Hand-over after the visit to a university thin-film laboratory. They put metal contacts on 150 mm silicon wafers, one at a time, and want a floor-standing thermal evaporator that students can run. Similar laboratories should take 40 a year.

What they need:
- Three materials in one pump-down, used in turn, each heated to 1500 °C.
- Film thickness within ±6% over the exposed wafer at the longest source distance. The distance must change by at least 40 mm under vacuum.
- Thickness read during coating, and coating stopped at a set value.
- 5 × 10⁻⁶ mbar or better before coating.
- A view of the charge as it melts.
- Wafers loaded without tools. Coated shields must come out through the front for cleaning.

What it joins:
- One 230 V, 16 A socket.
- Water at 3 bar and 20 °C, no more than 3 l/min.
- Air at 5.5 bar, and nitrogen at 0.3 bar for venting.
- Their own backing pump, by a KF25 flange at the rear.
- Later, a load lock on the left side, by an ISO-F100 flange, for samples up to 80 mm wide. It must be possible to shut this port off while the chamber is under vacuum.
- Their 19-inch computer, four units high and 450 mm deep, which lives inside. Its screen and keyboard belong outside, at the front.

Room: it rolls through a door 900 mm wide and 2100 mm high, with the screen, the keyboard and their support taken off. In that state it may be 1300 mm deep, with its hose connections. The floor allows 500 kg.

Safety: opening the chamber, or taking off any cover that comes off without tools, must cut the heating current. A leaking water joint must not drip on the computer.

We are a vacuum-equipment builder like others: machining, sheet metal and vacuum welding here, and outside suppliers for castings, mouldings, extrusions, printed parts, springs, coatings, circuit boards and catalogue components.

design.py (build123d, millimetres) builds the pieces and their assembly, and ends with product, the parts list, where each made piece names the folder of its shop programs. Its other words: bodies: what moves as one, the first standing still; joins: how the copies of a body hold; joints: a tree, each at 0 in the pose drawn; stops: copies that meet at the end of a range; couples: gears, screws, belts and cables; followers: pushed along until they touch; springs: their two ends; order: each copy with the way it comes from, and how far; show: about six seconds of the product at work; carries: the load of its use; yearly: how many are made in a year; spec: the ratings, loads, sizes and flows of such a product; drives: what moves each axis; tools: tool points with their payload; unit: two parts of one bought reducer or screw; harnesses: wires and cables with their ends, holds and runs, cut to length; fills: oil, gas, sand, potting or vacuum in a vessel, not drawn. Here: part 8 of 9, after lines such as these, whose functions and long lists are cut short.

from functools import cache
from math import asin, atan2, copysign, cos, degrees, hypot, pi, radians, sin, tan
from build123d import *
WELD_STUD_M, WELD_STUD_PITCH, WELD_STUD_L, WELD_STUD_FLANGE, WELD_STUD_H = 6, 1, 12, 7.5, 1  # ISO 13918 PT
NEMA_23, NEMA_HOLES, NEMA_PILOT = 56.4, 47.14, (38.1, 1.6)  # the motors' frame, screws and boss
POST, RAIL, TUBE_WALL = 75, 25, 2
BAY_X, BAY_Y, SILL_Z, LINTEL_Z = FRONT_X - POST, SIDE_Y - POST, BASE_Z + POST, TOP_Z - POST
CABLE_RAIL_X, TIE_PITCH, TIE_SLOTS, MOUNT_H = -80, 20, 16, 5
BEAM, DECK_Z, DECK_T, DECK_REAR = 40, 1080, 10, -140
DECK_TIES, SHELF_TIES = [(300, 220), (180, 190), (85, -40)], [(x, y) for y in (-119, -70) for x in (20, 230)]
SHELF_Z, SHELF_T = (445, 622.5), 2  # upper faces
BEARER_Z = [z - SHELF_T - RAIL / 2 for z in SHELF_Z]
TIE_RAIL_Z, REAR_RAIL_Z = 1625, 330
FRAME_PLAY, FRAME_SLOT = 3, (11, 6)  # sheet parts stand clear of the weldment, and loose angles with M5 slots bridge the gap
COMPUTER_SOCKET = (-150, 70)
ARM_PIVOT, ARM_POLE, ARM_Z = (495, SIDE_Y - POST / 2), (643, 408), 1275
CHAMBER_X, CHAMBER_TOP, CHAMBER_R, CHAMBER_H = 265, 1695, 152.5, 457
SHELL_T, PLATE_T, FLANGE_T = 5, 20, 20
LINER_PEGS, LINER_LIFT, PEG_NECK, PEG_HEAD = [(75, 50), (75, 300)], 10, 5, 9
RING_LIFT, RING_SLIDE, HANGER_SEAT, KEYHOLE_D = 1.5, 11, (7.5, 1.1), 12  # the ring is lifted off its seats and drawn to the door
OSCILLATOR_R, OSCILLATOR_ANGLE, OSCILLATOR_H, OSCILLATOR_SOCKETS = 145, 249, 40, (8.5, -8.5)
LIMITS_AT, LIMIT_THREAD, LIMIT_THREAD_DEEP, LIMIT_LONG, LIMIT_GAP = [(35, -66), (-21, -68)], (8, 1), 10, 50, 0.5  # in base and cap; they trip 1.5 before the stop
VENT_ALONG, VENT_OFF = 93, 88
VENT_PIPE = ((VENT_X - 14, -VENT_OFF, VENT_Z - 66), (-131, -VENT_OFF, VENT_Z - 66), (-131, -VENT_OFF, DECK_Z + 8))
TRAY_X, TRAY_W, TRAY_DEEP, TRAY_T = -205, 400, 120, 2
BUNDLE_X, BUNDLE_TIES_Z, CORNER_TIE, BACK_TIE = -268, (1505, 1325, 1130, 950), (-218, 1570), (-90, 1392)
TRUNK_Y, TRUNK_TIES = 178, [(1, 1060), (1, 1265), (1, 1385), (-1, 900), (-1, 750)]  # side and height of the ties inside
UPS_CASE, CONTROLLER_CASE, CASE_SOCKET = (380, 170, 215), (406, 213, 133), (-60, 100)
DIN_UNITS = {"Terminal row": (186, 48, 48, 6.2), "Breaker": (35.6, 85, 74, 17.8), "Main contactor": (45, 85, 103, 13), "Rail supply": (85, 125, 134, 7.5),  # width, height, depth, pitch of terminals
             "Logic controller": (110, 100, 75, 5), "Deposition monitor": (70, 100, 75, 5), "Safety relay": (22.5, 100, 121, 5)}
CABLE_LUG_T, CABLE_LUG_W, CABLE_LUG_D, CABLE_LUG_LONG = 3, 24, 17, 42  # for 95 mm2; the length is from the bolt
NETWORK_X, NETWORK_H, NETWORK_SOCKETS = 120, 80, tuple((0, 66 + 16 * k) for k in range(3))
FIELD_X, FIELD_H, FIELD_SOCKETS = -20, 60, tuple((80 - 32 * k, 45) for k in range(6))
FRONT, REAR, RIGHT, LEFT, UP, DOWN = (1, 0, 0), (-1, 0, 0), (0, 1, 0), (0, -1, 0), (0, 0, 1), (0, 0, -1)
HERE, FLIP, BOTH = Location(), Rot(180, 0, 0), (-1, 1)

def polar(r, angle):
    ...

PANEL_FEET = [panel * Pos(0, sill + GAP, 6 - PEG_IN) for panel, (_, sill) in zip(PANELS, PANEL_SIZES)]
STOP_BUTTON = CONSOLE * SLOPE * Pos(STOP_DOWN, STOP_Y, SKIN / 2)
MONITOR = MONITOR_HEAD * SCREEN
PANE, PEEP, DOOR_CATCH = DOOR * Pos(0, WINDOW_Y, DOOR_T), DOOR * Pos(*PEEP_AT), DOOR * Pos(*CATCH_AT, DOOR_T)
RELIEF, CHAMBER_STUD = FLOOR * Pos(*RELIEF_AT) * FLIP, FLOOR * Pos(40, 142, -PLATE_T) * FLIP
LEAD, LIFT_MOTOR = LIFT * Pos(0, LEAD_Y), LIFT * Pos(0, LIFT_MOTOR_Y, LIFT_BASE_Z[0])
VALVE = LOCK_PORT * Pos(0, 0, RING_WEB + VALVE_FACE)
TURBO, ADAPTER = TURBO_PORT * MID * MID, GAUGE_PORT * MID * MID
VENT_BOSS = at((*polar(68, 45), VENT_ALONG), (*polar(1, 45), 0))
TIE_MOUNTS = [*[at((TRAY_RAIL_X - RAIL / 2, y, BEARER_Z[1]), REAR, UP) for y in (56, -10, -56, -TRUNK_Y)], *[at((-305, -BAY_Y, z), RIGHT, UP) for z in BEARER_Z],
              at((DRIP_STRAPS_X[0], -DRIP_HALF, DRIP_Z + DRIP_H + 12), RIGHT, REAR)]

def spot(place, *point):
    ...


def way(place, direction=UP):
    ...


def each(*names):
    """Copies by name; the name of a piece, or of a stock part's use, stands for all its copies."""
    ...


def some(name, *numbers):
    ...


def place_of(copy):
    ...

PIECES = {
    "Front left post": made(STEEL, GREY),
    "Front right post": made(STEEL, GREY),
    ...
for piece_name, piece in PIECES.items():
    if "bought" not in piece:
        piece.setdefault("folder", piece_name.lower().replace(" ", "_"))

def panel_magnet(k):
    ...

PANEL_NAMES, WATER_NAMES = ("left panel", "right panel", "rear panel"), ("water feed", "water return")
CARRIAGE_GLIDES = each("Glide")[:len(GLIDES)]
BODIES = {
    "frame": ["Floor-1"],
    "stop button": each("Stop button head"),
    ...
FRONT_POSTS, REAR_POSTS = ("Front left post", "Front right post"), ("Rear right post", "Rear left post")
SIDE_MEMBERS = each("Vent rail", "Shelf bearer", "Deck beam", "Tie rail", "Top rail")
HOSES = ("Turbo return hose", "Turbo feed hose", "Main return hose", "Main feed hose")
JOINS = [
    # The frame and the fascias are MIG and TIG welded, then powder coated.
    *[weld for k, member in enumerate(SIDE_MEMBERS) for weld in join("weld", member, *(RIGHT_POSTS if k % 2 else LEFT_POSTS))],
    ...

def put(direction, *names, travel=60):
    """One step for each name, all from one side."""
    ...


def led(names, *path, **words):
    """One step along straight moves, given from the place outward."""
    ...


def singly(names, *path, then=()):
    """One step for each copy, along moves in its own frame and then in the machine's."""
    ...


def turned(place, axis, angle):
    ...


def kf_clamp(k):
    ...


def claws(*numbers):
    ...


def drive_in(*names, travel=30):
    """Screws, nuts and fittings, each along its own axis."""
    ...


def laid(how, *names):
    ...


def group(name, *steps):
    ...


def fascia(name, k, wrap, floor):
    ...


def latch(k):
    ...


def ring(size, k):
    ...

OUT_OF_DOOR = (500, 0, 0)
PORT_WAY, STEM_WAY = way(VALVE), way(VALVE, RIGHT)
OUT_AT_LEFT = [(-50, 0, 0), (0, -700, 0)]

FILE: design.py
ORDER = [step for part in (
    # Frame
    put(UP, "Floor", "Floor rail", FRONT_POSTS + REAR_POSTS), put(DOWN, "Castor pad"),
    put(LEFT, SIDE_MEMBERS[::2]), put(RIGHT, SIDE_MEMBERS[1::2]), put(FRONT, "Rack rail", "Lower wall", "Front rail"),
    put(RIGHT, "Manifold plate"), put(REAR, "Arm sleeve", "Tray rail", "Rear rail", travel=90), put(UP, "Cable rail"), drive_in(*some("Earth stud", 1, 2, 3, 5, 7, 9, 11, 13)),
    put(LEFT, some("Panel peg", 1, 2), some("Panel stop", 1, 2)), put(RIGHT, some("Panel peg", 3, 4), some("Panel stop", 3, 4)), put(REAR, some("Panel peg", 5, 6), some("Panel stop", 5, 6)),
    drive_in(*some("Switch pad", 1, 2, 3)),
    put(DOWN, *[(f"Castor plate-{k}", f"Castor fork-{k}", f"Castor wheel-{k}") for k in range(1, 5)]), singly("Castor bolt", (0, 0, 15)),
    drive_in("Frame nut", "Deck nut", "Catch nut", *each("Tie mount")[:-1], "Panel switch", *some("Pad screw", *range(1, 7))),
    # Fascias
    fascia("plinth", 1, "Fascia wrap-1", "Fascia floor-1"), fascia("band", 2, "Band wrap", "Band floor"), fascia("canopy", 3, "Fascia wrap-2", "Fascia floor-2"),
    group("console", put(UP, "Console face"), drive_in("Fascia nut-7", "Fascia nut-8"), put(LEFT, "Left console cheek"), put(RIGHT, "Right console cheek"), put(DOWN, "Fascia floor-3"),
          put(way(STOP_BUTTON), ("Stop button body", "Stop button head")), put(way(STOP_BUTTON, DOWN), "Switch nut-1", "Stop button contacts", travel=20)),
    put(FRONT, "@plinth", "@band", "@console", "@canopy"), singly("Fascia screw", (0, 0, 110)),
    # Lower cabinet
    group("outlet", put(UP, "Outlet pipe", "Outlet stub-1"), put(REAR, "Outlet plate", "Outlet stub-2")),
    group("service panel", put(FRONT, "Service panel", "Earth stud-4"), put(REAR, ("Isolator", "Isolator knob"), "Mains gland"), put(FRONT, "Bulkhead nut-3", "Switch nut-2", "Isolator contacts")),
    put(REAR, "@service panel", "Service screw"), led("@outlet", (120, 0, 0), (0, 0, -15), (0, 500, 0)), drive_in("Outlet screw"),
    led("Transformer", (0, 0, 80), (0, 600, 0)), led("Transformer bolt", (0, 0, 230), (0, 600, 0)), drive_in("Transformer nut"),
    led("Backup supply", (0, 0, 90), (0, -600, 0)), drive_in("Backup supply screw"),
    led("Shelf-1", (0, 0, 20), (0, 800, 0)), drive_in(*some("Shelf screw", 1, 2, 3, 4)), led("Power controller", (0, 0, 5), (0, 600, 0)), drive_in("Controller screw"),
    led("Shelf-2", (0, 0, 20), (0, 800, 0)), drive_in(*some("Shelf screw", 5, 6, 7, 8)),
    group("manifold", put(RIGHT, "Manifold"), drive_in("Manifold tail", "Orifice tail", "Water solenoid", "Flow switch", "Check valve", "Manifold fitting")),
    led("@manifold", (0, 20, 0), (-15, 0, 0), (0, 0, 250), (0, -400, 0)), put(RIGHT, "Manifold screw"),
    drive_in("Water bulkhead", "Gas bulkhead", travel=120), singly(some("Bulkhead nut", 1, 2) + some("Union nut", 2, 3), (0, 0, 50), then=[(0, 0, 50)]),
    put(REAR, ("Water valve-1", "Water handle-1"), ("Water valve-2", "Water handle-2"), "Outer hose tail", "Feed hose stub", "Return hose stub"),
    put(RIGHT, "Deck"), drive_in("Deck screw"), put(DOWN, ("Source contactor", "Contactor stud"), "Contactor screw", "Back nut", travel=100),
    group("bus bar", put(UP, "Bus bar", "Lug bolt-7")), put(DOWN, "@bus bar", some("Stud nut", 1, 2, 3)), drive_in("Lug bolt-5", "Lug bolt-6"),
    group("drip tray", put(UP, "Drip tray", "Drip tray end"), put(DOWN, "Drain spigot"), drive_in("Leak sensor", "Leak sensor screw")),
    put(DOWN, "Drip strap"), singly(some("Drip screw", 1, 2, 3, 4), (0, 0, 120), then=OUT_AT_LEFT), led("@drip tray", (-35, 0, 0), (0, 0, -25), (0, -700, 0)),
    drive_in(*some("Drip screw", 5, 6, 7, 8)), singly("Drip nut", (0, 0, 15), then=[(0, 0, 70), *OUT_AT_LEFT]), drive_in("Tie mount-7"),
    laid("threaded", "Drain hose"), [{"put": ["Hose clip-9"], "along": "Drain hose-1"}],
    # Chamber
    group("chamber", put(UP, "Chamber shell"), singly("Liner peg", (0, 0, 30), then=[OUT_OF_DOOR]), put(REAR, "Turbo tube", "Gauge tube", "Turbo flange", "Gauge flange"), put(PORT_WAY, "Lock tube", "Lock flange"),
          put(DOWN, "Bottom plate", "Chamber earth stud"), put(UP, "Top plate", "Top tube", "Top flange", "Lifting lug"), put(FRONT, "Door flange"), put(LEFT, "Hinge block"), put(RIGHT, "Latch keeper", "Keeper washer", "Keeper screw"),
          *[led(name, (0, 0, LINER_LIFT), (0, -3.5 * j, 0), OUT_OF_DOOR) for name, j in zip(("Left liner", "Right liner"), BOTH)],
          group("relief valve", put(DOWN, "Relief valve", "Baseplate seal-4")), led("@relief valve", (0, 0, 80), OUT_OF_DOOR), put(DOWN, "Baseplate nut-4"),
          group("crystal", put(UP, "Crystal sensor", "Baseplate seal-2")), led("@crystal", (0, 0, -180), OUT_OF_DOOR),
          group("plug", put(UP, "Port plug", "Baseplate seal-3")), led("@plug", (0, 0, -60), OUT_OF_DOOR), put(UP, some("Baseplate nut", 2, 3), travel=80),
          *[led(name, (0, 0, 90), OUT_OF_DOOR) for name in ("Bush seal", "Electrode bush", "Electrode seal", "Electrode")],
          put(DOWN, "Electrode washer", "Electrode nut"),
          *[group(f"tab {k}", put(UP, f"Cable tab-{k}"), drive_in(f"Lug bolt-{k}")) + put(DOWN, f"@tab {k}") for k in range(1, 5)], put(DOWN, "Tab nut", "Head nut", "Head seal"),
          *[group(f"water head {k}", put(UP, f"Water head-{k}", f"Dip tube-{k}")) + put(DOWN, f"@water head {k}", travel=80) for k in range(1, 5)], drive_in("Head fitting"),
          *[led(name, (0, 0, 100), OUT_OF_DOOR) for name in ("Divider", "Divider screw", "Common bar", "Boat clamp", "Clamp screw", "Boat", "Boat jaw", "Jaw screw")],
          put(DOWN, "Chamber leg")),
    led("@chamber", (0, 0, 40), (-100, 0, 0), (0, 0, 950)), singly("Leg screw", (0, 0, 110)),
    # The flanged bellows is welded and leak tested by itself; the slide is built on the bench and clamped to its necks
    group("bellows", put(UP, "Bellows ring-1", "Lift bellows", "Bellows ring-2", "Upper lift flange"), put(DOWN, "Lower lift flange")),
    put(UP, "Lower gasket", "@bellows"), singly("Lower flange bolt", (0, 0, 26), (8, 0, 0)),
    group("lift", put(UP, "Lift base", ("Lead bearing outer-1", "Lead bearing inner-1"), "Limit switch-1", "Limit switch nut-1", "Guide post"), put(DOWN, "Guide screw", "Belt case"), put(UP, "Belt case screw"),
          group("lift carriage", put(UP, "Lift carriage"), put(DOWN, "Lead nut", "Lead nut screw", "Lift stop"), put(UP, "Lift stop nut")),
          put(UP, "@lift carriage", "Guide bush", "Long guide bush", "Lead screw", ("Lead bearing outer-2", "Lead bearing inner-2"), "Flag rod", "Flag collar"), drive_in("Flag screw"),
          put(REAR, "Lift sensor", "Lift sensor screw"), put(DOWN, "Lead pulley"), drive_in("Lead pulley screw"),
          group("lift drive", put(UP, ("Lift motor", "Lift motor shaft")), put(DOWN, "Lift motor pulley"), drive_in("Lift pulley screw")), put(UP, "@lift drive"),
          *[singly(some("Lift motor screw", *numbers), (0, 0, 18), (20 * i, 0, 0)) for numbers, i in zip(((1, 2), (3, 4)), BOTH)],
          laid("wound", "Lift belt")),  # over the screw's pulley first, and then onto the motor's, which has no flanges
    led("@lift", (0, -40, 0), (0, 0, 400)), put(RIGHT, "Neck clamp", "Neck clamp screw"),
    # Top ports and shutter
    put(UP, ring("Port", 1), ring("Port", 2), "Spare port blank", "Wide range gauge"),
    singly("Port clamp", (0, 8, 0), (0, 0, 160)), drive_in("Port screw"),
    group("shutter feedthrough", put(UP, ("Shutter feedthrough", "Shutter spindle"), "Baseplate seal-1")), led("@shutter feedthrough", (0, 0, -80), OUT_OF_DOOR),
    group("actuator stand", put(UP, "Actuator base", "Actuator post"), put(DOWN, "Post screw")), put(UP, "Stand pin", "@actuator stand", "Baseplate nut-1", travel=80),
    group("switch plate", put(UP, "Switch plate", "Cam stop pin")),
    put(UP, "Shutter coupling", ("Actuator body", "Actuator shaft"), "@switch plate", "Actuator screw", "Shutter cam"), drive_in("Coupling screw", "Shutter set screw-2"),
    put(UP, "Shutter sensor", "Shutter sensor screw"),
    led("Shutter shaft", (0, 0, -20), OUT_OF_DOOR), drive_in("Shutter pin"),
    # Platen
    group("spindle", put(UP, ("Spin feedthrough", "Spin spindle")), put(DOWN, "Shaft sleeve", "Platen shaft"), drive_in("Platen set screw-1", "Platen set screw-2")),
    put(UP, "Upper gasket", "@spindle"),
    singly("Upper flange bolt", (0, 0, 26), (30, 0, 0)),
    put(UP, "Lift cap", "Pinch guard", "Cap screw", "Limit switch-2", "Limit switch nut-2"),
    group("spin drive", put(UP, ("Spin motor", "Spin motor shaft"), "Motor plate", some("Motor plate screw", 5, 6, 7, 8))),
    put(UP, "@spin drive"), *[singly(some("Motor plate screw", *numbers), (0, 0, 21), (30 * i, 0, 0)) for numbers, i in zip(((1, 2), (3, 4)), BOTH)],
    put(UP, "Spin pulley", "Spin motor pulley"), drive_in("Spin pulley screw", "Motor pulley screw", "Motor plug"), laid("wound", "Spin belt"),
    led("Platen", (0, 0, -25), OUT_OF_DOOR), drive_in("Platen set screw-3"),
    group("wafer", put(UP, "Wafer ring", "Wafer ring screw", "Wafer")), led("@wafer", (0, 0, RING_LIFT), (RING_SLIDE, 0, 0), (0, 0, -15), OUT_OF_DOOR),
    group("blade", put(UP, "Shutter blade", "Shutter hub")), led("@blade", (0, 0, -20), OUT_OF_DOOR), drive_in("Shutter set screw-1"),
    put(UP, "Crystal feed tube", "Crystal return tube"), drive_in("Loop union", "Crystal oscillator", "Oscillator screw"),
    # Pumping line
    put(REAR, (*ring("Turbo", 1), "Turbo outer ring")), led(("Turbo case", "Turbo foot", "Turbo rotor"), (-15, 0, 0), (0, 130, 0), (0, 0, 600)), claws(1, 2, 3, 4),
    put(REAR, (*ring("Gauge", 1), "Gauge outer ring"), "Gauge adapter"), claws(5, 6, 7, 8), put(REAR, ring("Small", 5), "Pirani gauge"), kf_clamp(5),
    group("foreline valve", put(LEFT, "Foreline valve", "Pilot strap"), drive_in("Strap screw-1", "Strap screw-2"), put(LEFT, "Pilot valve"), drive_in("Strap screw-3", "Strap screw-4")),
    put(DOWN, ring("Small", 1)), led("@foreline valve", (0, 0, -10), (0, 600, 0)), kf_clamp(1),
    put(RIGHT, ring("Small", 2)), led("Foreline hose", (0, 20, 0), (0, 0, 1500)),
    put(UP, ring("Small", 4)), group("trap", put(UP, "Foreline trap", ring("Small", 3))),
    led("@trap", (0, 0, 4), (-500, 0, 0), aside={"Foreline hose-1": [0, 4, 8]}), kf_clamp(2), kf_clamp(3), kf_clamp(4),  # the hose gives
    put(REAR, "Trap bracket"), drive_in("Trap screw"), led("Trap chock", (0, 0, -35), (-400, 0, 0)), led("Trap bolt", (80, 0, 0), (0, 0, -140), (0, 400, 0)), drive_in("Trap nut"),
    put(way(TURBO * VENT_BOSS), "Vent valve"), put(UP, "Union nut-1"), put(REAR, "Vent pipe"), drive_in("Deck union"),
    *[laid("threaded", name) + [{"put": some("Hose clip", 2 * k - 1, 2 * k), "along": f"{name}-1"}] for k, name in enumerate(HOSES, 1)],
    # Gate valve; stem, screw and sleeve lie on the air side of the bellows, and get PFPE grease
    group("valve", put(PORT_WAY, "Valve flange-1", "Valve half-1", "Valve half-2", "Valve flange-2"), put(STEM_WAY, "Valve mouth"),
          group("valve insert", put(STEM_WAY, "Stem collar", "Valve stem", "Stem nut", "Valve bellows", "Bearing cup", travel=180),
                put(way(VALVE, LEFT), "Bonnet", "Bonnet seal", "Gate carriage", travel=200), drive_in("Stem pin", *CARRIAGE_GLIDES),
                group("gate", put(PORT_WAY, "Gate seal", "Gate", "Gate cam", "Gate screw"), drive_in("Glide-9")), put(way(VALVE, DOWN), "@gate"), drive_in("Ramp pin"), put(PORT_WAY, "Gate spring"),
                group("valve drive", put(STEM_WAY, "Valve screw", "Drive sleeve", travel=150), drive_in("Sleeve pin")),
                put(STEM_WAY, "@valve drive", ("Knob bearing outer", "Knob bearing inner"), "Knob circlip", "Sleeve circlip", travel=140)),
          put(STEM_WAY, "@valve insert", "Bonnet bolt"), put(STEM_WAY, "Valve housing", "Valve knob", "Crank pin", travel=140), drive_in("Housing screw", "Knob screw")),
    led("Shield", (0, 0, 10), (0, -300, 0)), drive_in("Shield screw"),
    put(PORT_WAY, ring("Large", 1), "@valve", ring("Large", 2), "Blank flange"), singly("Valve washer", (0, 0, 38)),
    singly("Valve bolt-4", (0, 0, 32), then=[(0, 0, -50), (0, -15, 0), (130, 0, 0)]), singly([bolt for bolt in each("Valve bolt") if bolt != "Valve bolt-4"], (0, 0, 38)),
    # Electrical tray
    group("electrics", put(UP, "Electrical tray"), drive_in("Cover nut"), laid("wound", "Slot trim"), put(REAR, "Mounting rail", "Rail screw", "Valve bank", "Valve bank screw"), put(FRONT, "Tray nut"),
          put(REAR, "Board standoff", "Interlock board"), drive_in("Board screw"),
          put(REAR, "Terminal row", "Breaker", "Main contactor", "Rail supply", "Logic controller", "Deposition monitor", "Safety relay", "Network switch", "Field module")),
    put(REAR, "@electrics", travel=300), led("Tray hanger", (0, 0, -FRAME_PLAY), (-300, 0, 0)), drive_in("Hanger screw", "Hanger nut"), singly("Tray screw", (0, 0, 20)),
    # Doors
    put(UP, "Left wall", "Right wall", "Wall angle", travel=850), singly("Wall screw", (0, 0, 20)), put(UP, "Upper wall", travel=850), drive_in("Angle screw", "Angle washer", "Angle nut"),
    put(FRONT, "Guard nut", "Door switch", some("Guard screw", 1, 2)),
    group("door", put(FRONT, "Chamber door", "Hinge shim", "Hinge leaf", "Leaf screw", "Window seal", "Window glass", "Window pad", "Window frame", "Window screw", "Latch stop pin",
                      "Door handle", "Handle screw"), put(DOWN, "Hinge bush"), put(RIGHT, "Magnet bracket", some("Bracket washer", 1, 2), "Bracket screw"),
          put(REAR, "Door magnet", some("Guard screw", 3, 4)), put(FRONT, some("Bracket washer", 3, 4), "Bracket nut"),
          put(REAR, "Door seal", "Window stop pin", "Window feedthrough seal", ("Window feedthrough", "Window spindle")), put(FRONT, "Window feedthrough nut", "Window knob"),
          group("window blade", put(REAR, "Window blade", "Window hub")), put(REAR, "@window blade"), drive_in("Window hub screw", "Window knob screw")),
    put(FRONT, "@door"), singly("Hinge pin", (0, 0, 70)),
    put(FRONT, "Latch washer"), led("Door latch", (80, 0, 0), turn=turned(DOOR_CATCH, DOWN, 90)), put(FRONT, "Latch spring washer", "Latch screw", "Latch grip"),
    group("meters", put(FRONT, "Meter panel", "Temperature controller", travel=110), put(REAR, "Controller retainer", travel=110)),
    led("Filler panel", (0, 0, -30), (300, 0, 0)),
    put(FRONT, ("Computer", "Computer status plate", "Computer thumb screw"), "Blank panel", "@meters", "Cable panel", "Grommet", "Post grommet", "Rack screw", "Magnetic catch", "Catch screw", "Earth nut-11"),
    group("rack door", put(UP, "Rack door", "Rack door end-2"), put(DOWN, "Rack door end-1"), put(UP, "Earth stud-12", "Earth nut-12"), put(REAR, ("Rack hinge fixed leaf", "Rack hinge moving leaf")), put(FRONT, "Door pull")),
    put(FRONT, "@rack door"), drive_in("Rack hinge screw"),  # the door is swung open for these
    put(FRONT, ("Arm bracket", "Swing arm", "Monitor head")), drive_in("Arm bolt", "Arm nut"),
    put(way(MONITOR), ("Monitor", "Monitor screen")), drive_in("Monitor screw", "Keyboard"),
    # The cables' lugs and their nuts
    singly(some("Cable lug", 1, 2, 3, 4), (0, 0, 17), then=[(0, 0, -200)]), drive_in(*some("Cable lug", 5, 7, 8, 9, 10)), singly("Cable lug-6", (0, 0, 20), then=[(0, 0, 70), (0, 600, 0)]),
    drive_in(*some("Stud nut", 4, 5, 6), *some("Lug nut", 5, 7)), singly("Lug nut-6", (0, 0, 20), then=[(0, 0, 60), (0, 600, 0)]),
    singly(some("Lug nut", 1, 2, 3, 4), (0, 0, 15), then=[(0, 0, -200)]),
    drive_in(*some("Earth nut", 1, 2, 3, 4, 5, 13, 15)), singly(some("Earth nut", 7, 9), (0, 0, 100), (0, -200, 0)),
    # Covers
    put(REAR, "Mains cover", travel=200), drive_in("Cover screw"),
    group("left panel", put(LEFT, "Left panel", latch(1)), put(RIGHT, "Latch retainer-1", "Earth stud-8", "Earth nut-8", *panel_magnet(1)), laid("wound", "Edge trim")),
    group("right panel", put(RIGHT, "Right panel", latch(2)), put(LEFT, "Latch retainer-2", "Earth stud-10", "Earth nut-10", *panel_magnet(2))),
    group("rear panel", put(REAR, "Rear panel", latch(3)), put(FRONT, "Latch retainer-3", "Fan", "Earth stud-6", "Earth nut-6", *panel_magnet(3)), drive_in("Fan screw")),
    *[led(f"@{name}", (0, 0, 10), way(foot, (0, 0, 100)), turn=turned(foot, FRONT, 2)) for name, foot in zip(PANEL_NAMES, PANEL_FEET)],
    singly("Latch pawl", (0, 0, -15), (0, 200, 0)), group("roof", put(DOWN, "Roof", "Earth stud-14", "Earth nut-14")), put(UP, "@roof", "Roof screw"),
) for step in part]


def end(copy, by, point, out, **words):
    """A cable's end, in the frame of the copy that it goes to."""
    return {"on": copy, "by": by, "at": spot(place_of(copy), *point), "out": way(place_of(copy), out), **words}


def field(module, socket):
    x, z = FIELD_SOCKETS[socket]
    return end(f"Field module-{module}", "M12 5", (x, FIELD_H / 2, z), RIGHT, keyed="numbered sleeve")


def oscillator_socket(k):
    return end("Crystal oscillator-1", "BNC", (OSCILLATOR_SOCKETS[k], 0, OSCILLATOR_H + 12), UP, keyed="numbered sleeve")


def lift_input(x, **words):
    return end("Lift motor-1", "M8 3", (x, 0, 158), UP, keyed="numbered sleeve", **words)


def air_port(x, y):
    return end("Valve bank-1", "fitting", (x * 31.5, y, 46), (x, 0, 0))


def tie(copy, point, along):
    return {"tie": copy, "at": list(point), "along": list(along)}


def side_ties(j, off, along, *numbers, shift=0):
    return {f"t{k}": tie("Electrical tray-1", (BUNDLE_X + shift, j * (TRAY_W / 2 + off), BUNDLE_TIES_Z[k]), along) for k in numbers}


def leads(kind, d, *ends, **words):
    return [{"kind": kind, "d": d, "from": a, "to": b, **words} for a, b in zip(ends[::2], ends[1::2])]


def terminals(copy, x, side, z, pitch=None):
    """Ferrules in the upper or lower terminals of a unit on a rail."""
    _, high, _, usual = DIN_UNITS[copy.rpartition("-")[0]]
    return end(copy, "ferrule", (x, side * high / 2, z), (0, side, 0), row=list(LEFT), pitch=pitch or usual)


def board_plug(ref):
    return {"board": "Interlock board-1", "ref": ref, "keyed": "coding key"}


def ring_lug(copy, size, place, out):
    return {"on": copy, "by": f"ring M{size}", "at": spot(place), "out": list(out), "row": way(place)}


def tube_lug(k, copy):
    """A source cable's end in its lug, whose barrel is made for 95 mm2."""
    return dict(end(f"Cable lug-{k}", "ring M8", (CABLE_LUG_LONG, 0, CABLE_LUG_D / 2), FRONT), on=copy, drawn=f"Cable lug-{k}", mm2=95)


def earth(k, out):
    return ring_lug(f"Earth stud-{k}", WELD_STUD_M, place_of(f"Earth stud-{k}") * Pos(0, 0, 1), out)


def push_in(copy):
    return end(copy, "fitting", (0, 0, 17), UP)


def breakout(point, along):
    return {"at": list(point), "along": list(along)}


def rail_tie(k, d, along):
    """A tie for a bundle of that size, on a web of the cable rail counted from its middle."""
    return tie("Cable rail-1", (CABLE_RAIL_X - RAIL / 2 - d / 2 - 0.5, k * TIE_PITCH, BEARER_Z[1] - 2), along)


def mount_tie(k, d, along):
    return tie(f"Tie mount-{k}", spot(TIE_MOUNTS[k - 1], 0, 0, MOUNT_H + d / 2 + 0.5), along)


def trunk_tie(k, d, along):
    j, z = TRUNK_TIES[k]
    return tie("Electrical tray-1", (TRAY_X - TRAY_T - d / 2 - 0.5, j * TRUNK_Y, z), along)


def cores(*nets, amps=0.2, first=1, colours=("brown", "blue", "black", "white", "grey", "pink")):
    return [[net, str(first + k), str(1 + k), "green-yellow" if net == "PE" else colours[k], 0 if net == "PE" else amps] for k, net in enumerate(nets)]

def wires(a, b, size, *nets, **words):
    return [[net, f"{a}.{pin}", f"{b}.{other}", f"{size} {colour}", amps] for net, pin, other, colour, amps in cores(*nets, **words)]


def harness(name, a, b, run, holds=None, after="Tray screw-4", **contents):
    """A harness of one run."""
    return {"name": name, "after": after, "ends": {"a": a, "b": b}, "holds": holds or {}, "runs": [["a", *run, "b"]], **contents}


def wired(size, *nets, **words):
    return {"wires": wires("a", "b", size, *nets, **words)}


def cabled(kind, d, *nets, **words):
    return {"cables": leads(kind, d, "a", "b", **({"cores": cores(*nets, **words)} if nets else words))}


DC = ("red", "dark blue", "orange", "white", "violet", "grey")
GUARD_CHAIN = ("+24S", "PANEL1", "PANEL2", "PANEL3", "DOOR")  # the nets between the panels' switches and the door's
EARTH_LEAD, THERMOCOUPLE = wired("2.5 mm2 flex", "PE"), {"amps": 0, "colours": ("green", "white")}

# Supplies:
#   230 V 16 A from the mains gland, through the isolator, the terminal row and three breakers, to
#     the main contactor, the power controller and the transformer (8 V 250 A, over the bus bar and a source contactor to each boat, and back by the common bar);
#     the backup supply, and from it the computer (300 W) and the monitor (30 W);
#     the rail supply, 24 V 20 A, whose fused outputs feed the turbo pump (10 A), the lower and upper field module (2 A, 4 A), the motors (4 A), and the interlock
#     board (4 A) with the logic controller, safety relay, deposition monitor, network switch, both temperature controllers and the fan behind its own fuse.
#   The cord's earth goes to a stud on the floor; leads bond the terminal row, the panels, the rack door and the chamber to the frame.
#   Air at 5.5 bar from the lower gas bulkhead to the valve bank; nitrogen from the upper one to the vent valve.
#   Water from the manifold through the turbo pump behind its orifice, the crystal sensor, and the four electrodes in series with solenoid, check valve and flow switch.
# Loads and sensors:
#   lower field module: turbo pump, Pirani gauge, foreline pilot valve (Pumps), coils of the source contactors (Selectors)
#   upper field module: lift motor, whose drive reads the home sensor and both limit switches (Lift), wide range gauge and shutter sensors (Chamber top), platen motor (Platen)
#   deposition monitor: oscillator (Crystal) and crystal sensor (Crystal lead)
#   network switch: computer, power controller, backup supply (Network), field modules and logic controller (bus)
#   valve bank: vent valve and foreline pilot (Valve air), shutter actuator (Shutter air)
#   temperature controllers: the electrodes' water and the transformer's winding (Thermocouples)
#   interlock board: door switch, the three panel switches, flow switch, vacuum and safety relay in series with the main contactor's coil;
#     the leak sensor (Leak sensor) feeds the water solenoid (Lower cabinet, 0.25 A) only while the drip tray is dry
#   safety relay: the stop button; it drops the main contactor and the 24 V of both motors.
HARNESSES = [
    {"name": "Network", "after": "Tray screw-4",
     "ends": {**{f"n{k}": end("Network switch-1", "RJ45", (x, NETWORK_H / 2, z), RIGHT, row=list(RIGHT), keyed="numbered sleeve") for k, (x, z) in enumerate(NETWORK_SOCKETS)},
              "computer": end("Computer-1", "RJ45", (*COMPUTER_SOCKET, -450), DOWN, row=list(RIGHT)),
              "power": end("Power controller-1", "RJ45", (-CONTROLLER_CASE[0] / 2, *CASE_SOCKET), REAR, row=list(RIGHT)),
              "backup": end("Backup supply-1", "RJ45", (-UPS_CASE[0] / 2, *CASE_SOCKET), REAR, row=list(RIGHT))},
     "holds": {"notch": {"at": [-280, -160, 1588], "along": list(LEFT)}, **side_ties(-1, 7, DOWN, 0, 1, 2, 3)},
     "runs": [["n0", 64, "notch"], ["n1", 65, "notch"], ["n2", 70, "notch"], ["notch", 100, "t0"],
              ["t0", 184, [-269, -209, 1470], [-272, -215, 1415], "t1", 198, "t2", 190, "t3"],
              ["t3", 420, [-240, -222, 800], [-190, -205, 720], [-110, -155, 695], "computer"],
              ["t3", 690, [-245, -222, 740], [-190, -190, 620], [-130, 0, 545], "power"],
              ["t3", 895, [-255, -228, 720], [-262, -225, 560], [-150, -200, 240], "backup"]],
     "cables": leads("yellow Cat6 patch cable", 5.5, "n0", "computer", "n1", "power", "n2", "backup")},
    {"name": "Pumps", "after": "Tray screw-4",
     "ends": {**{f"f{k}": field(1, k) for k in range(3)},
              "turbo": end("Turbo foot-1", "M12 5", (91, -20, 185), FRONT),
              "pirani": end("Pirani gauge-1", "lead", (-34, 4, 52), UP),
              "pilot": end("Pilot valve-1", "lead", (-21, -128, 11), REAR)},
     "holds": {"slot": {"at": [-254, -170, 1415], "along": list(LEFT)}, "back": tie("Electrical tray-1", (TRAY_X + 6, *BACK_TIE), RIGHT)},
     "runs": [["f0", 130, "slot"], ["f1", 165, [-252, -80, 1425], "slot"], ["f2", 205, [-252, -60, 1432], "slot"],
              ["slot", 235, [-222, -226, 1395], [-192, -170, 1388], "back"],
              ["back", 160, [-180, -5, 1400], "turbo"], ["back", 210, [-160, -40, 1358], [-112, -35, 1352], "pirani"], ["back", 150, [-180, -35, 1340], "pilot"]],
     "cables": leads("black sensor cable", 4.5, "f0", "turbo", "f1", "pirani", "f2", "pilot")},
    {"name": "Selectors", "after": "Tray screw-4",
     "ends": {**{f"f{k}": field(1, k + 2) for k in (1, 2, 3)}, **{f"c{k}": end(f"Source contactor-{k}", "lead", (-28, 0, 48), REAR) for k in (1, 2, 3)}},
     "holds": {"slot": {"at": [-268, -20, 1420], "along": list(LEFT)}, **side_ties(-1, 8, DOWN, 1, 2, shift=20), "deck": {"at": [-90, -170, 1030], "along": [0.9, 0.44, 0]}},
     "runs": [["f1", 75, "slot"], ["f2", 110, [-262, 30, 1422], "slot"], ["f3", 150, [-262, 55, 1430], "slot"],
              ["slot", 272, [-278, -130, 1410], [-262, -198, 1395], [-252, -213, 1362], "t1", 198, "t2", 220, [-210, -216, 1075], "deck"],
              ["deck", 185, "c1"], ["deck", 245, [0, -40, 1020], "c2"], ["deck", 330, [-10, 30, 1015], "c3"]],
     "cables": leads("grey sensor cable", 5, "f1", "c1", "f2", "c2", "f3", "c3")},
    {"name": "Crystal", "after": "Tray screw-4",
     "ends": {"monitor": end("Deposition monitor-1", "BNC", (20, 0, 75), UP), "oscillator": oscillator_socket(0)},
     "holds": {**side_ties(-1, 3, UP, 1, 0, shift=-20), **{f"r{k}": tie("Tie rail-1", (x, 3 - BAY_Y, TIE_RAIL_Z), FRONT) for k, x in enumerate((-110, 30))}},
     "runs": [["monitor", 310, [-350, -120, 1200], [-335, -212, 1240], [-292, -208, 1290], "t1", 190, "t0", 270, [-280, -225, 1560], [-200, -268, 1598], "r0", 145, "r1", 360,
               [130, -220, 1700], [180, -160, 1815], "oscillator"]],
     "cables": leads("black coax", 5, "monitor", "oscillator")},
    harness("Crystal lead", oscillator_socket(1), end("Crystal sensor-1", "BNC", (0, 7, PLATE_T + 44), UP), [100], **cabled("black coax", 2.5)),
    {"name": "Chamber top", "after": "Tray screw-4",
     "ends": {**{f"f{k}": field(2, k) for k in (1, 2, 3)},
              "gauge": end("Wide range gauge-1", "lead", (11, 0, 126), FRONT),
              "open": end("Shutter sensor-1", "lead", (-11, 2, 6), REAR), "shut": end("Shutter sensor-2", "lead", (11, 2, 6), FRONT)},
     "holds": {"notch": {"at": [-252, -150, 1590], "along": list(LEFT)}, "corner": tie("Electrical tray-1", (CORNER_TIE[0], -TRAY_W / 2 - 6, CORNER_TIE[1]), FRONT),
               "lug": tie("Lifting lug-1", (80, -50, CHAMBER_TOP + 5), (0.6, 0.8, 0))},
     "runs": [["f1", 150, "notch"], ["f2", 180, [-252, -50, 1594], "notch"], ["f3", 220, [-252, -30, 1600], "notch"],
              {"via": ["notch", 110, [-262, -185, 1582], [-252, -211, 1573], "corner", 390, [-150, -160, 1600], [-60, -125, 1665], [40, -92, 1704], "lug"], "cover": "ties"},
              ["lug", 295, [110, 0, 1704], [150, 60, 1720], [185, 120, 1795], "open"], ["lug", 270, [112, -5, 1704], [150, 45, 1720], [185, 72, 1795], "shut"],
              ["lug", 430, [114, -5, 1704], [170, 35, 1712], [265, 48, 1712], [315, 75, 1740], [332, 75, 1805], "gauge"]],
     "cables": leads("black sensor cable", 4.5, "f1", "gauge") + leads("blue sensor cable", 3.5, "f2", "open", "f3", "shut")},
    {"name": "Lift", "after": "Tray screw-4",
     "ends": {"f0": field(2, 0), "motor": end("Lift motor-1", "M12 5", (25, 0, 139), FRONT)},
     "holds": {f"r{k}": tie("Tie rail-1", (x, -BAY_Y - 20, TIE_RAIL_Z - 16), FRONT) for k, x in enumerate((-200, -70, 65, 275))},
     "runs": [["f0", 300, [-258, -130, 1578], [-258, -250, 1595], "r0", 132, "r1", 137, "r2", 216, [175, -315, 1597], "r3", 430, [320, -285, 1603], [350, -245, 1630], [368, -160, 1850], "motor"]],
     "cables": leads("grey sensor cable", 6, "f0", "motor", amps=1.7)},
    {"name": "Platen", "after": "Tray screw-4",
     "ends": {"f4": field(2, 4), "f5": field(2, 5), **{f"m{k}": dict(end(f"Motor plug-{k}", "M17", (0, 0, 62), UP), on="Spin motor-1", drawn=f"Motor plug-{k}") for k in (1, 2)}},
     "holds": {"notch": {"at": [-254, 160, 1592], "along": list(RIGHT)}, **{f"r{k}": tie("Tie rail-2", (x, BAY_Y - 6, TIE_RAIL_Z), FRONT) for k, x in enumerate((-110, 120))}},
     "runs": [["f4", 115, "notch"], ["f5", 82, "notch"], ["notch", 230, [-225, 250, 1597], "r0", 240, "r1"],
              ["r1", 435, [250, 290, 1750], [265, 285, 1870], "m1"], ["r1", 390, [240, 275, 1750], [265, 265, 1850], "m2"]],
     "cables": leads("black robot cable", 5.5, "f4", "m1", "f5", "m2", amps=1.3)},
    {"name": "Valve air", "after": "Tray screw-4",
     "ends": {"a": air_port(1, 0), "b": air_port(1, 16), "vent": end("Vent valve-1", "fitting", (0, -38.6, -4.6), (0, *polar(1, 245))),
              "pilot": end("Pilot valve-1", "fitting", (0, -168, 30), LEFT)},
     "holds": {"hose": {"at": [-168, -90, 1305], "along": list(FRONT)}, "up": tie("Vent pipe-1", (VENT_PIPE[1][0], -VENT_OFF - 5.2, 1385), UP),
               "down": tie("Vent pipe-1", (VENT_PIPE[1][0], -VENT_OFF - 5.2, 1250), DOWN)},
     "runs": [["a", 605, [-286, -200, 1045], [-284, -245, 1160], [-240, -215, 1245], [-200, -205, 1275], "hose"],
              ["b", 575, [-286, -200, 1060], [-280, -238, 1160], [-236, -212, 1243], [-198, -200, 1272], "hose"],
              ["hose", 95, "up", 145, [-100, -125, 1440], "vent"], ["hose", 71, "down", 140, [-120, -75, 1205], "pilot"]],
     "cables": leads("white PU hose 4x2.5", 4, "a", "vent", "b", "pilot")},
    {"name": "Foreline air", "after": "Tray screw-4",
     "ends": {"pilot": end("Pilot valve-1", "fitting", (15, -140, 0), DOWN), "cylinder": end("Foreline valve-1", "fitting", (0, 0, -89), DOWN)},
     "holds": {}, "runs": [["pilot", 66, "cylinder"]], "cables": leads("white PU hose 4x2.5", 4, "pilot", "cylinder")},
    {"name": "Shutter air", "after": "Tray screw-4",
     "ends": {"a": air_port(-1, 0), "b": air_port(-1, 16), **{f"s{k}": end("Actuator body-1", "fitting", (-31.5, y, -6), DOWN) for k, y in enumerate((-26, 10))}},
     "holds": {"slot": {"at": [-264, 140, 1046], "along": list(RIGHT)}, **side_ties(1, 4, UP, 2, 1, 0)},
     "runs": [["a", 115, "slot"], ["b", 115, "slot"], ["slot", 140, "t2", 205, "t1", 190, "t0"],
              ["t0", 630, [-200, 215, 1585], [60, 190, 1670], [170, 110, 1712], "s0"], ["t0", 615, [-200, 222, 1585], [60, 200, 1670], [170, 135, 1712], "s1"]],
     "cables": leads("white PU hose 4x2.5", 4, "a", "s0", "b", "s1")},
    {"name": "Crystal water", "after": "Tray screw-4",
     "ends": {**{f"u{k}": end(f"Loop union-{k}", "fitting", (0, 0, 28), UP) for k in (1, 2)}, **{f"m{k}": end(f"Manifold fitting-{k}", "fitting", (0, 0, 17), UP) for k in (2, 4)}},
     "holds": {"top": {"at": [335, -185, 1690], "along": list(DOWN)}, "leg": tie("Chamber leg-3", (324, -125, 1150), DOWN), "low": {"at": [-80, -190, 800], "along": list(DOWN)}},
     "runs": [["u1", 235, [235, -175, 1790], "top"], ["u2", 220, [230, -200, 1780], "top"],
              {"via": ["top", 585, [350, -175, 1400], [335, -172, 1200], [329, -150, 1178], "leg", 745, [310, -50, 1075], [270, -80, 960], [170, -135, 910], [10, -180, 935], [-65, -190, 890], "low"], "cover": "ties"},
              ["low", 320, [-120, -160, 590], "m2"], ["low", 335, [-150, -155, 590], "m4"]],
     "cables": leads("blue PU hose 6x4", 6, "m2", "u1") + leads("red PU hose 6x4", 6, "u2", "m4")},
    # Mains; the cord's length outside the gland and its plug are left off
    {"name": "Mains cord", "after": "Tray screw-4",
     "ends": {"mains": {"by": "open", "at": spot(place_of("Mains gland-1"), 0, 0, 45), "out": list(FRONT)}, "jacket": {"by": "strip", "at": spot(place_of("Mains gland-1"), 0, 0, -40), "along": list(FRONT)},
              "switch": end("Isolator contacts-1", "ferrule", (0, -30, -40), LEFT, row=list(LEFT), pitch=14), "pe": earth(1, FRONT)},
     "holds": {"gland": {"by": "Mains gland-1", "at": spot(place_of("Mains gland-1"), 0, 0, 7), "along": list(FRONT)}},
     "runs": [["mains", 38, "gland", 47, "jacket"], ["jacket", 215, [-365, -70, 225], [-385, -130, 175], "switch"], ["jacket", 240, [-340, -25, 215], [-330, 10, 130], "pe"]],
     "cables": leads("black 3x2.5 rubber cable", 11, "mains", "jacket", cores=cores("L", "N", "PE", amps=13)),
     "wires": wires("jacket", "switch", "2.5 mm2", "L", "N", amps=13) + wires("jacket", "pe", "2.5 mm2", "PE", first=3)},
    {"name": "Mains", "after": "Tray screw-4",
     "ends": {"row": terminals("Terminal row-1", 10, -1, 25), "switch": end("Isolator contacts-1", "ferrule", (0, 30, -50), RIGHT, row=list(LEFT), pitch=14), "pe": earth(2, FRONT)},
     "holds": {"rail": mount_tie(2, 9, DOWN), "fork": breakout((-300, -40, 420), DOWN)},
     "runs": [["row", 68, "rail"], {"via": ["rail", 208, "fork"], "cover": "sleeve"}, ["fork", 210, "switch"], ["fork", 395, [-300, 50, 150], "pe"]],
     "wires": wires("row", "switch", "2.5 mm2", "L1", "N1", amps=13) + wires("row", "pe", "2.5 mm2", "PE", first=3)},
    *[harness(f"Breaker {k}", terminals("Terminal row-1", x, 1, 20), terminals(f"Breaker-{k}", 0, -1, 30), [50], **wired("2.5 mm2", "L1", "N1", amps=amps))
      for k, x, amps in ((1, -62, 2), (2, -31, 2.3), (3, 6, 9))],
    harness("Backup breaker", terminals("Breaker-1", 0, 1, 30), terminals("Terminal row-1", -84, 1, 20), [240, [-237, 95, 900], [-232, 118, 820]], **wired("1.5 mm2", "L2", "N2", amps=2)),
    harness("Backup supply", terminals("Terminal row-1", -56, -1, 25), end("Backup supply-1", "C13", (-UPS_CASE[0] / 2, 50, 60), REAR, row=list(RIGHT), keyed="C13 for the inlet, C14 for the outlets"),
            [68, "rail", 608, [-230, -40, 300], [-150, -85, 175]], {"rail": mount_tie(1, 6.3, DOWN)}, **cabled("black 3x1 cable", 6.3, "L2", "N2", "PE", amps=2)),
    harness("Computer supply", end("Backup supply-1", "C13", (-UPS_CASE[0] / 2, 60, 170), REAR, row=list(RIGHT)), end("Computer-1", "C13", (-45, 120, -450), DOWN, row=list(RIGHT)),
            [375, [-105, -70, 340], "rail", 177, [-125, -45, 710]], {"rail": rail_tie(-2, 6.3, UP)}, **cabled("black 3x1 cable", 6.3, "L3", "N3", "PE", amps=1.4)),
    harness("Control breaker", terminals("Breaker-2", 0, 1, 30), terminals("Rail supply-1", -28, 1, 106), [200, [-270, 28, 895], [-315, -30, 915]], **cabled("black 2x1.5 cable", 6.8, "L4", "N4", amps=2.3)),
    harness("Supply earth", terminals("Terminal row-1", 88, 1, 20), terminals("Rail supply-1", -28, -1, 20), [29], **EARTH_LEAD),
    harness("Source breaker", terminals("Breaker-3", 0, 1, 30), terminals("Main contactor-1", 6, 1, 30), [80, [-237, -28, 897]], **wired("2.5 mm2", "L5", "N5", amps=9)),
    harness("Main contactor", terminals("Main contactor-1", 6, -1, 30), terminals("Terminal row-1", 53, 1, 20), [50], **wired("2.5 mm2", "L6", "N6", amps=9)),
    harness("Power controller", terminals("Terminal row-1", 56, -1, 25), end("Power controller-1", "C19", (-CONTROLLER_CASE[0] / 2, -80, 35), REAR, row=list(RIGHT)),
            [66, "rail", 283, [-215, 5, 495]], {"rail": mount_tie(3, 7.4, DOWN)}, **cabled("black 3x1.5 cable", 7.4, "L6", "N6", "PE", amps=9)),
    harness("Primary", end("Power controller-1", "M17", (-CONTROLLER_CASE[0] / 2, 80, 35), REAR), end("Transformer-1", "ferrule", (0, 34, 185), UP, row=list(FRONT), pitch=10),
            [280, [-130, 205, 435], [-60, 165, 375]], **cabled("black 3x1.5 cable", 7.4, "L7", "N7", "PE", amps=9)),
    # Source current
    harness("Source feed", tube_lug(5, "Transformer-1"), tube_lug(7, "Bus bar-1"),
            [300, "rail", 480, [-90, 125, 900]], {"rail": rail_tie(6, 15, UP)}, **wired("95 mm2 silicone", "SOURCE", amps=250, colours=["red"])),
    harness("Source return", tube_lug(6, "Transformer-1"), tube_lug(4, "Cable tab-4"),
            [330, [-85, 80, 410], "rail", 765, [-80, 55, 940], [90, 45, 1030], [200, 30, 1045]], {"rail": rail_tie(4, 15, UP)}, **wired("95 mm2 silicone", "RETURN", amps=250, colours=["black"])),
    *[harness(f"Source {k + 1}", tube_lug(k + 8, f"Source contactor-{k + 1}"), tube_lug(k + 1, f"Cable tab-{k + 1}"),
              [length], **wired("95 mm2 silicone", f"BOAT{k + 1}", amps=250, colours=["red"])) for k, length in enumerate((210, 205, 210))],
    # Earth leads
    harness("Service panel earth", earth(3, LEFT), earth(4, RIGHT), [210, [-395, -140, 140], [-410, -70, 185]], **EARTH_LEAD),
    harness("Rear panel earth", earth(5, UP), earth(6, RIGHT), [190, [-385, -110, 440]], **EARTH_LEAD),
    *[harness(f"{name} panel earth", earth(k, (-j, 0, 0)), earth(k + 1, (j, 0, 0)), [240, [-215 * j, 295 * j, 150], [-170 * j, 325 * j, 215]], **EARTH_LEAD) for name, k, j in (("Left", 7, -1), ("Right", 9, 1))],
    harness("Rack door earth", earth(11, UP), earth(12, RIGHT), [210, [470, -290, 265], [490, -270, 215]], after="Rack hinge screw-4", **EARTH_LEAD),
    harness("Chamber earth", earth(13, LEFT), ring_lug("Chamber earth stud-1", WELD_STUD_M, CHAMBER_STUD * Pos(0, 0, 1), RIGHT), [175], after=each("Leg screw")[-1], **wired("6 mm2 flex", "PE")),
    # Control supply and interlocks
    harness("Board supply", terminals("Rail supply-1", -28, 1, 75), board_plug("J1"), [80], **wired("1 mm2", "+24V", "GND", amps=2, colours=DC)),
    harness("Contactor coil", board_plug("J9"), terminals("Main contactor-1", -8, 1, 72), [90], **wired("0.5 mm2", "COIL", "GND", colours=DC)),
    harness("Turbo supply", terminals("Rail supply-1", 30, 1, 75), end("Turbo foot-1", "M12 power", (91, 20, 185), FRONT),
            [465, [-282, -165, 1150], "t1", 186, "t0", 380, [-245, -222, 1552], [-192, -160, 1500], [-186, -55, 1425]], side_ties(-1, 4, UP, 1, 0, shift=-12),
            **cabled("black 2x1.5 cable", 6.8, "+24V", "GND", amps=7.5)),
    {"name": "Control", "after": "Tray screw-4",
     "ends": {**{ref: board_plug(ref) for ref in ("J2", "J3", "J4")}, "supply": terminals("Rail supply-1", 0, 1, 75),
              "plc": terminals("Logic controller-1", -30, -1, 30), "safety": terminals("Safety relay-1", 0, -1, 70, 3.5), "monitor": terminals("Deposition monitor-1", -20, -1, 12),
              **{f"field{k}": end(f"Field module-{k}", "ferrule", (-100, 0, 20), REAR, row=list(UP), pitch=5) for k in (1, 2)},
              "switch": end("Network switch-1", "ferrule", (-15, -34, 12), REAR, row=list(UP), pitch=4)},
     "holds": {"board": breakout((-285, 85, 985), RIGHT), **{f"t{k}": trunk_tie(k, d, UP) for k, d in enumerate((11, 8, 6))}},
     "runs": [{"via": ["supply", 260, [-295, -80, 960], "board"], "cover": "ties"}, ["J4", 135, [-275, 10, 983], "board"], ["J3", 95, "board"], ["J2", 70, "board"],
              {"via": ["board", 160, "t0"], "cover": "ties"}, ["t0", 130, "plc"], ["t0", 120, "safety"], ["t0", 235, [-216, 120, 1105], [-216, 30, 1105], "monitor"],
              {"via": ["t0", 212, "t1"], "cover": "ties"}, ["t1", 90, "field1"], ["t1", 125, "t2"], ["t2", 130, "field2"], ["t2", 320, [-213, 120, 1438], [-213, -50, 1440], "switch"]],
     "wires": [*wires("J2", "plc", "0.5 mm2", "+24F", "GND", "VACUUM", "DOOR_OK", "WATER_OK", "ARMED", colours=DC), *wires("J3", "safety", "0.5 mm2", "+24F", "GND", "+24F", "SAFE", colours=DC),
               *wires("J4", "monitor", "0.5 mm2", "+24F", "GND", colours=DC), *wires("J4", "switch", "0.5 mm2", "+24F", "GND", first=3, colours=DC),
               *wires("supply", "field1", "0.75 mm2", "+24V", "GND", amps=1, colours=DC), *wires("supply", "field2", "0.75 mm2", "+24V", "GND", amps=3.5, first=3, colours=DC),
               ["+24V", "supply.5", "safety.5", "0.75 mm2 red", 3], ["MOTORS", "safety.6", "field2.3", "0.75 mm2 orange", 3]]},
    {"name": "Guards", "after": each("Guard screw")[1],
     "ends": {"stop": end("Stop button contacts-1", "ferrule", (0, 0, -47), DOWN, row=list(RIGHT), pitch=8), "door": end("Door switch-1", "lead", (0, 0, -6), DOWN),
              "safety": terminals("Safety relay-1", 0, 1, 45), "J7": {**board_plug("J7"), "fitted_in_place": True}},
     "holds": {"fork": breakout((345, 220, 1098), REAR), **{f"d{k}": tie("Deck-1", (x, y, DECK_Z + 5.5), REAR) for k, (x, y) in enumerate(DECK_TIES)},
               "pipe": tie("Vent pipe-1", (VENT_PIPE[1][0], -VENT_OFF - 8.5, 1212), (-0.7, 0, -0.7)), "side": breakout((-205, -222, 1110), (-0.9, -0.44, 0))},
     "runs": [["stop", 475, [450, -60, 960], [392, 170, 1010], [383, 215, 1070], "fork"], ["door", 240, [355, 202, 1240], [375, 215, 1130], "fork"],
              {"via": ["fork", 50, "d0", 128, "d1", 280, [125, 70, 1090], "d2", 365, [40, -75, 1130], [28, -95, 1208], [-22, -95, 1255], [-70, -95, 1249], "pipe", 210, [-158, -135, 1135], "side"], "cover": "ties"},
              ["side", 530, [-245, -232, 1160], [-254, -200, 1235], [-254, -120, 1268], [-254, 100, 1272], "safety"], ["side", 435, [-250, -215, 1080], [-275, -150, 1060], [-310, 0, 960], "J7"]],
     "cables": leads("black 4x0.5 cable", 5.7, "stop", "safety", cores=cores("S11", "S12", "S21", "S22", amps=0.05)) + leads("black 2x0.25 cable", 4, "door", "J7", cores=cores(*GUARD_CHAIN[3:], amps=0.03))},
    {"name": "Lower cabinet", "after": each("Rack screw")[0],
     "ends": {"J5": board_plug("J5"), "J6": board_plug("J6"), "flow": end("Flow switch-1", "lead", (18, 0, 38), FRONT),
              "J14": board_plug("J14"), "valve": end("Water solenoid-1", "lead", (-34, 11, 32), RIGHT),
              **{f"m{k}": end(f"Temperature controller-{k}", "ferrule", (-12, 0, -98), DOWN, row=list(RIGHT), pitch=5) for k in (1, 2)}},
     "holds": {"t3": trunk_tie(3, 10, DOWN), "t4": trunk_tie(4, 10, DOWN), "rail": mount_tie(4, 10, DOWN),
               **{f"s{k}": tie("Shelf-1", (x, y, SHELF_Z[0] - SHELF_T - 4), FRONT) for k, (x, y) in enumerate(SHELF_TIES[2:])}},
     "runs": [["J5", 250, [-272, -80, 988], [-235, -160, 975], "t3"], ["J6", 232, [-264, -90, 982], [-235, -160, 970], "t3"], ["t3", 154, "t4", 156, "rail"], ["rail", 148, "flow"],
              ["J14", 190, [-268, -120, 950], [-235, -165, 955], "t3"], ["rail", 230, [-215, -195, 562], [-130, -210, 566], "valve"],
              ["rail", 452, [-215, -140, 450], [-90, -75, 412], "s0", 215, "s1"], ["s1", 100, "m1"], ["s1", 165, "m2"]],
     "cables": leads("grey 2x0.25 cable", 4, "J5", "m1", "J5", "m2", cores=cores("+24F", "GND")) + leads("grey 2x0.25 cable", 4, "J6", "flow", cores=cores("+24S", "WATER", amps=0.03))
     + leads("grey 2x0.25 cable", 4, "J14", "valve", cores=cores("DRY", "GND", amps=0.25))},
    harness("Leak sensor", end("Leak sensor-1", "lead", (17, 16, 8), FRONT), {**board_plug("J13"), "fitted_in_place": True},
            [62, "strap", 335, [-130, -245, 890], [-235, -215, 895], "t3", 215, [-250, -206, 985], [-256, -185, 1003], [-280, -120, 975]],
            {"strap": mount_tie(7, 4.3, REAR), **side_ties(-1, 3, UP, 3, shift=20)}, **cabled("grey 3x0.25 cable", 4.3, "+24F", "GND", "DRY", amps=0.25)),
    *[harness(f"{name} panel switch", end(f"Panel switch-{k}", "lead", (0, 0, -6), DOWN), {**board_plug(f"J{9 + k}"), "fitted_in_place": True}, run,
              **cabled("black 2x0.25 cable", 4, *GUARD_CHAIN[k - 1:k + 1], amps=0.03))
      for k, (name, run) in enumerate((("Left", [290, [-292, -200, 1005], [-290, -125, 995]]), ("Right", [305, [-262, 200, 1003], [-275, 130, 965]]),
                                       ("Rear", [330, [-320, 245, 1000], [-272, 200, 1003], [-285, 130, 950]])), 1)],
    {"name": "Thermocouples", "after": each("Rack screw")[0],
     "ends": {"water": end("Flow switch-1", "lead", (14, -5, 20), LEFT), "winding": end("Transformer-1", "lead", (30, -60, 132), UP),
              **{f"m{k}": end(f"Temperature controller-{k}", "screw", (12, 0, -98), DOWN, row=list(RIGHT), pitch=5) for k in (1, 2)}},
     "holds": {f"s{k}": tie("Shelf-1", (x, y, SHELF_Z[0] - SHELF_T - 3), FRONT) for k, (x, y) in enumerate(SHELF_TIES[:2])},
     "runs": [["water", 305, [-150, -200, 415], [-70, -150, 405], "s0"], ["winding", 320, [0, -20, 330], [-35, -90, 395], "s0"], ["s0", 215, "s1"], ["s1", 155, [280, -70, 385], "m1"], ["s1", 255, [270, -20, 375], "m2"]],
     "cables": [cable for k, probe in enumerate(("water", "winding"), 1) for cable in leads("green 2x0.25 thermocouple cable", 3, probe, f"m{k}", cores=cores(f"K{k}+", f"K{k}-", **THERMOCOUPLE))]},
    harness("Fan", board_plug("J8"), end("Fan-1", "KK 2", (40, 54, -25), DOWN, row=list(LEFT)), [260, [-300, 22, 935], [-355, 5, 1000]], **wired("0.25 mm2 flex", "+24F", "GND", colours=DC)),
    harness("Valve bank", end("Valve bank-1", "lead", (-24, 50, 40), RIGHT), terminals("Logic controller-1", 35, -1, 40), [52], **cabled("grey 5x0.25 cable", 5.2, "VENT", "GND", "FORELINE", "SHUTTER", "SPARE", amps=0.05)),
    harness("Lift sensor", end("Lift sensor-1", "lead", (-51, -69, 100), UP), lift_input(-16), [230, [208, -75, 1940], [228, -105, 1975]], **cabled("black robot cable", 3)),
    harness("Lower limit", end("Limit switch-1", "lead", (0, 0, -LIMIT_LONG), DOWN), lift_input(16, fitted_in_place=True), [150, [304, -80, 1724], [306, -100, 1760], "motor", 215, [298, -100, 1920], [292, -108, 1975]],
            {"motor": {"by": "tape", "on": "Lift motor-1", "at": spot(LIFT_MOTOR, NEMA_23 / 2 + 1.6, 20, 80), "along": list(UP)}}, **cabled("black sensor cable", 3)),  # a self-adhesive clip
    harness("Upper limit", end("Limit switch-2", "lead", (0, 0, -LIMIT_LONG), DOWN), lift_input(0), [125, [254, -96, 1978]], **cabled("black sensor cable", 3)),
    # Data
    *[harness(name, end(a, "RJ45", first, UP, row=list(RIGHT), keyed="numbered sleeve"), end(b, "RJ45", second, UP, row=list(RIGHT), keyed="numbered sleeve"), [length], **cabled("yellow Cat6 patch cable", 5.5))
      for name, a, first, b, second, length in (("Upper bus", "Network switch-1", (0, 0, 126), "Field module-2", (0, 0, 76), 230), ("Middle bus", "Field module-2", (-60, 0, 76), "Field module-1", (-60, 0, 76), 250),
                                                ("Lower bus", "Field module-1", (-30, 0, 76), "Logic controller-1", (16, -10, 75), 220))],
    harness("Monitor data", end("Deposition monitor-1", "USB-B", (-15, -22, 75), UP, row=list(RIGHT)), end("Computer-1", "USB-A", (190, 120, -450), DOWN, row=list(RIGHT)),
            [385, [-375, 60, 1150], [-350, 200, 1200], "t2", 186, "t3", 375, [-230, 220, 790]], side_ties(1, 3, DOWN, 2, 3, shift=-20), **cabled("black USB cable", 4.5, amps=0.1)),
    {"name": "Console", "after": "Keyboard-1",
     "ends": {"video": end("Computer-1", "HDMI", (-115, 110, -450), DOWN, row=list(RIGHT)), "usb": end("Computer-1", "USB-A", (-85, 110, -450), DOWN, row=list(RIGHT)),
              "backup": end("Backup supply-1", "C13", (-UPS_CASE[0] / 2, 10, 170), REAR, row=list(RIGHT)),
              "screen": end("Monitor-1", "HDMI", (-75, -90, -50), DOWN), "inlet": end("Monitor-1", "C13", (-110, -90, -50), DOWN), "keys": end("Keyboard-1", "lead", (0, 110, 14), REAR)},
     "holds": {"pair": breakout((-101, -100, 667), DOWN), "rail": rail_tie(-5, 10, DOWN), "fork": breakout((-30, -119, 458), FRONT),
               **{f"s{k}": tie("Shelf-1", (x, y, SHELF_Z[0] + 6.5), FRONT) for k, (x, y) in enumerate(SHELF_TIES[:2])},
               "arm": tie("Swing arm-1", (580, 369.5, ARM_Z - 27), (0.85, 0.52, 0)), "pole": tie("Swing arm-1", (ARM_POLE[0], ARM_POLE[1] + 17.5, 900), DOWN)},
     "runs": [["video", 92, "pair"], ["usb", 100, "pair"], ["pair", 60, "rail", 190, [-90, -112, 505], "fork"], ["backup", 280, [-115, -130, 350], [-85, -125, 445], "fork"], ["fork", 52, "s0", 213, "s1"],
              ["s1", 2120, [370, -119, 530], [414, -119, 535], [480, -110, 490], [480, -20, 280], [490, 170, 240], [500, 300, 290], [497, 317, 470], [445, 317, 540], [398, 317, 600], [398, 317, 800],
               [398, 317, 1110], [445, 317, 1172], [505, 320, 1200], "arm"],
              ["arm", 250, [605, 405, 1190], [575, 385, 1100], "screen"], ["arm", 290, [600, 415, 1190], [535, 385, 1110], "inlet"], ["arm", 420, [620, 440, 1200], "pole", 160, "keys"]],
     "cables": leads("black HDMI cable", 6, "video", "screen") + leads("black USB cable", 4, "usb", "keys", amps=0.1)
     + leads("black 3x0.75 cable", 6, "backup", "inlet", cores=cores("L3", "N3", "PE"))},
    # Air, nitrogen and water; the water hoses sag over the drip tray, so that what runs along them falls into it
    {"name": "Gas", "after": "Tray screw-4",
     "ends": {**{name: end(f"Gas bulkhead-{k}", "fitting", (0, 0, -POST - 14), DOWN) for k, name in enumerate(("air", "nitrogen"), 1)},
              "bank": end("Valve bank-1", "fitting", (48, -18, 10), FRONT), "deck": end("Deck union-1", "fitting", (0, 0, 16), UP)},
     "holds": {"pair": breakout((-305, -270, 370), UP), "b0": mount_tie(5, 12, UP), "b1": mount_tie(6, 12, UP)},
     "runs": [["air", 170, "pair"], ["nitrogen", 130, "pair"], ["pair", 62, "b0", 181, "b1"], ["b1", 615, [-295, -250, 950], [-256, -200, 1012], [-225, -120, 1018], "bank"], ["b1", 565, [-250, -255, 800], [-160, -200, 920], "deck"]],
     "cables": leads("white PU hose 6x4", 6, "air", "bank", "nitrogen", "deck")},
    harness("Electrode feed", push_in("Manifold fitting-1"), push_in("Head fitting-7"), [140, [-122, -148, 515], "rail", 765, [-75, -115, 880], [5, -88, 935], [125, -45, 908], [195, -22, 970], [203, -20, 1035]],
            {"rail": rail_tie(-7, 6, UP)}, **cabled("blue PU hose 6x4", 6)),
    *[harness(f"Electrode link {k}", push_in(f"Head fitting-{a}"), push_in(f"Head fitting-{b}"), run, **cabled("blue PU hose 6x4", 6))
      for k, (a, b, run) in enumerate(((8, 2, [400, [145, -30, 1128], [200, -68, 1128], [340, -100, 1128], [384, -76, 1128]]), (1, 3, [95]), (4, 6, [90])), 1)],
    harness("Electrode return", push_in("Head fitting-5"), push_in("Manifold fitting-3"), [875, [310, 42, 965], [200, 15, 908], [10, -30, 935], [-75, -48, 885], "rail", 185, [-145, -85, 510]],
            {"rail": rail_tie(-3, 6, DOWN)}, **cabled("red PU hose 6x4", 6)),
]

product = {
    "name": "Cabinet thermal evaporator",
    "yearly": 40,
    "pieces": PIECES,
    "bodies": BODIES,
    "joins": JOINS,
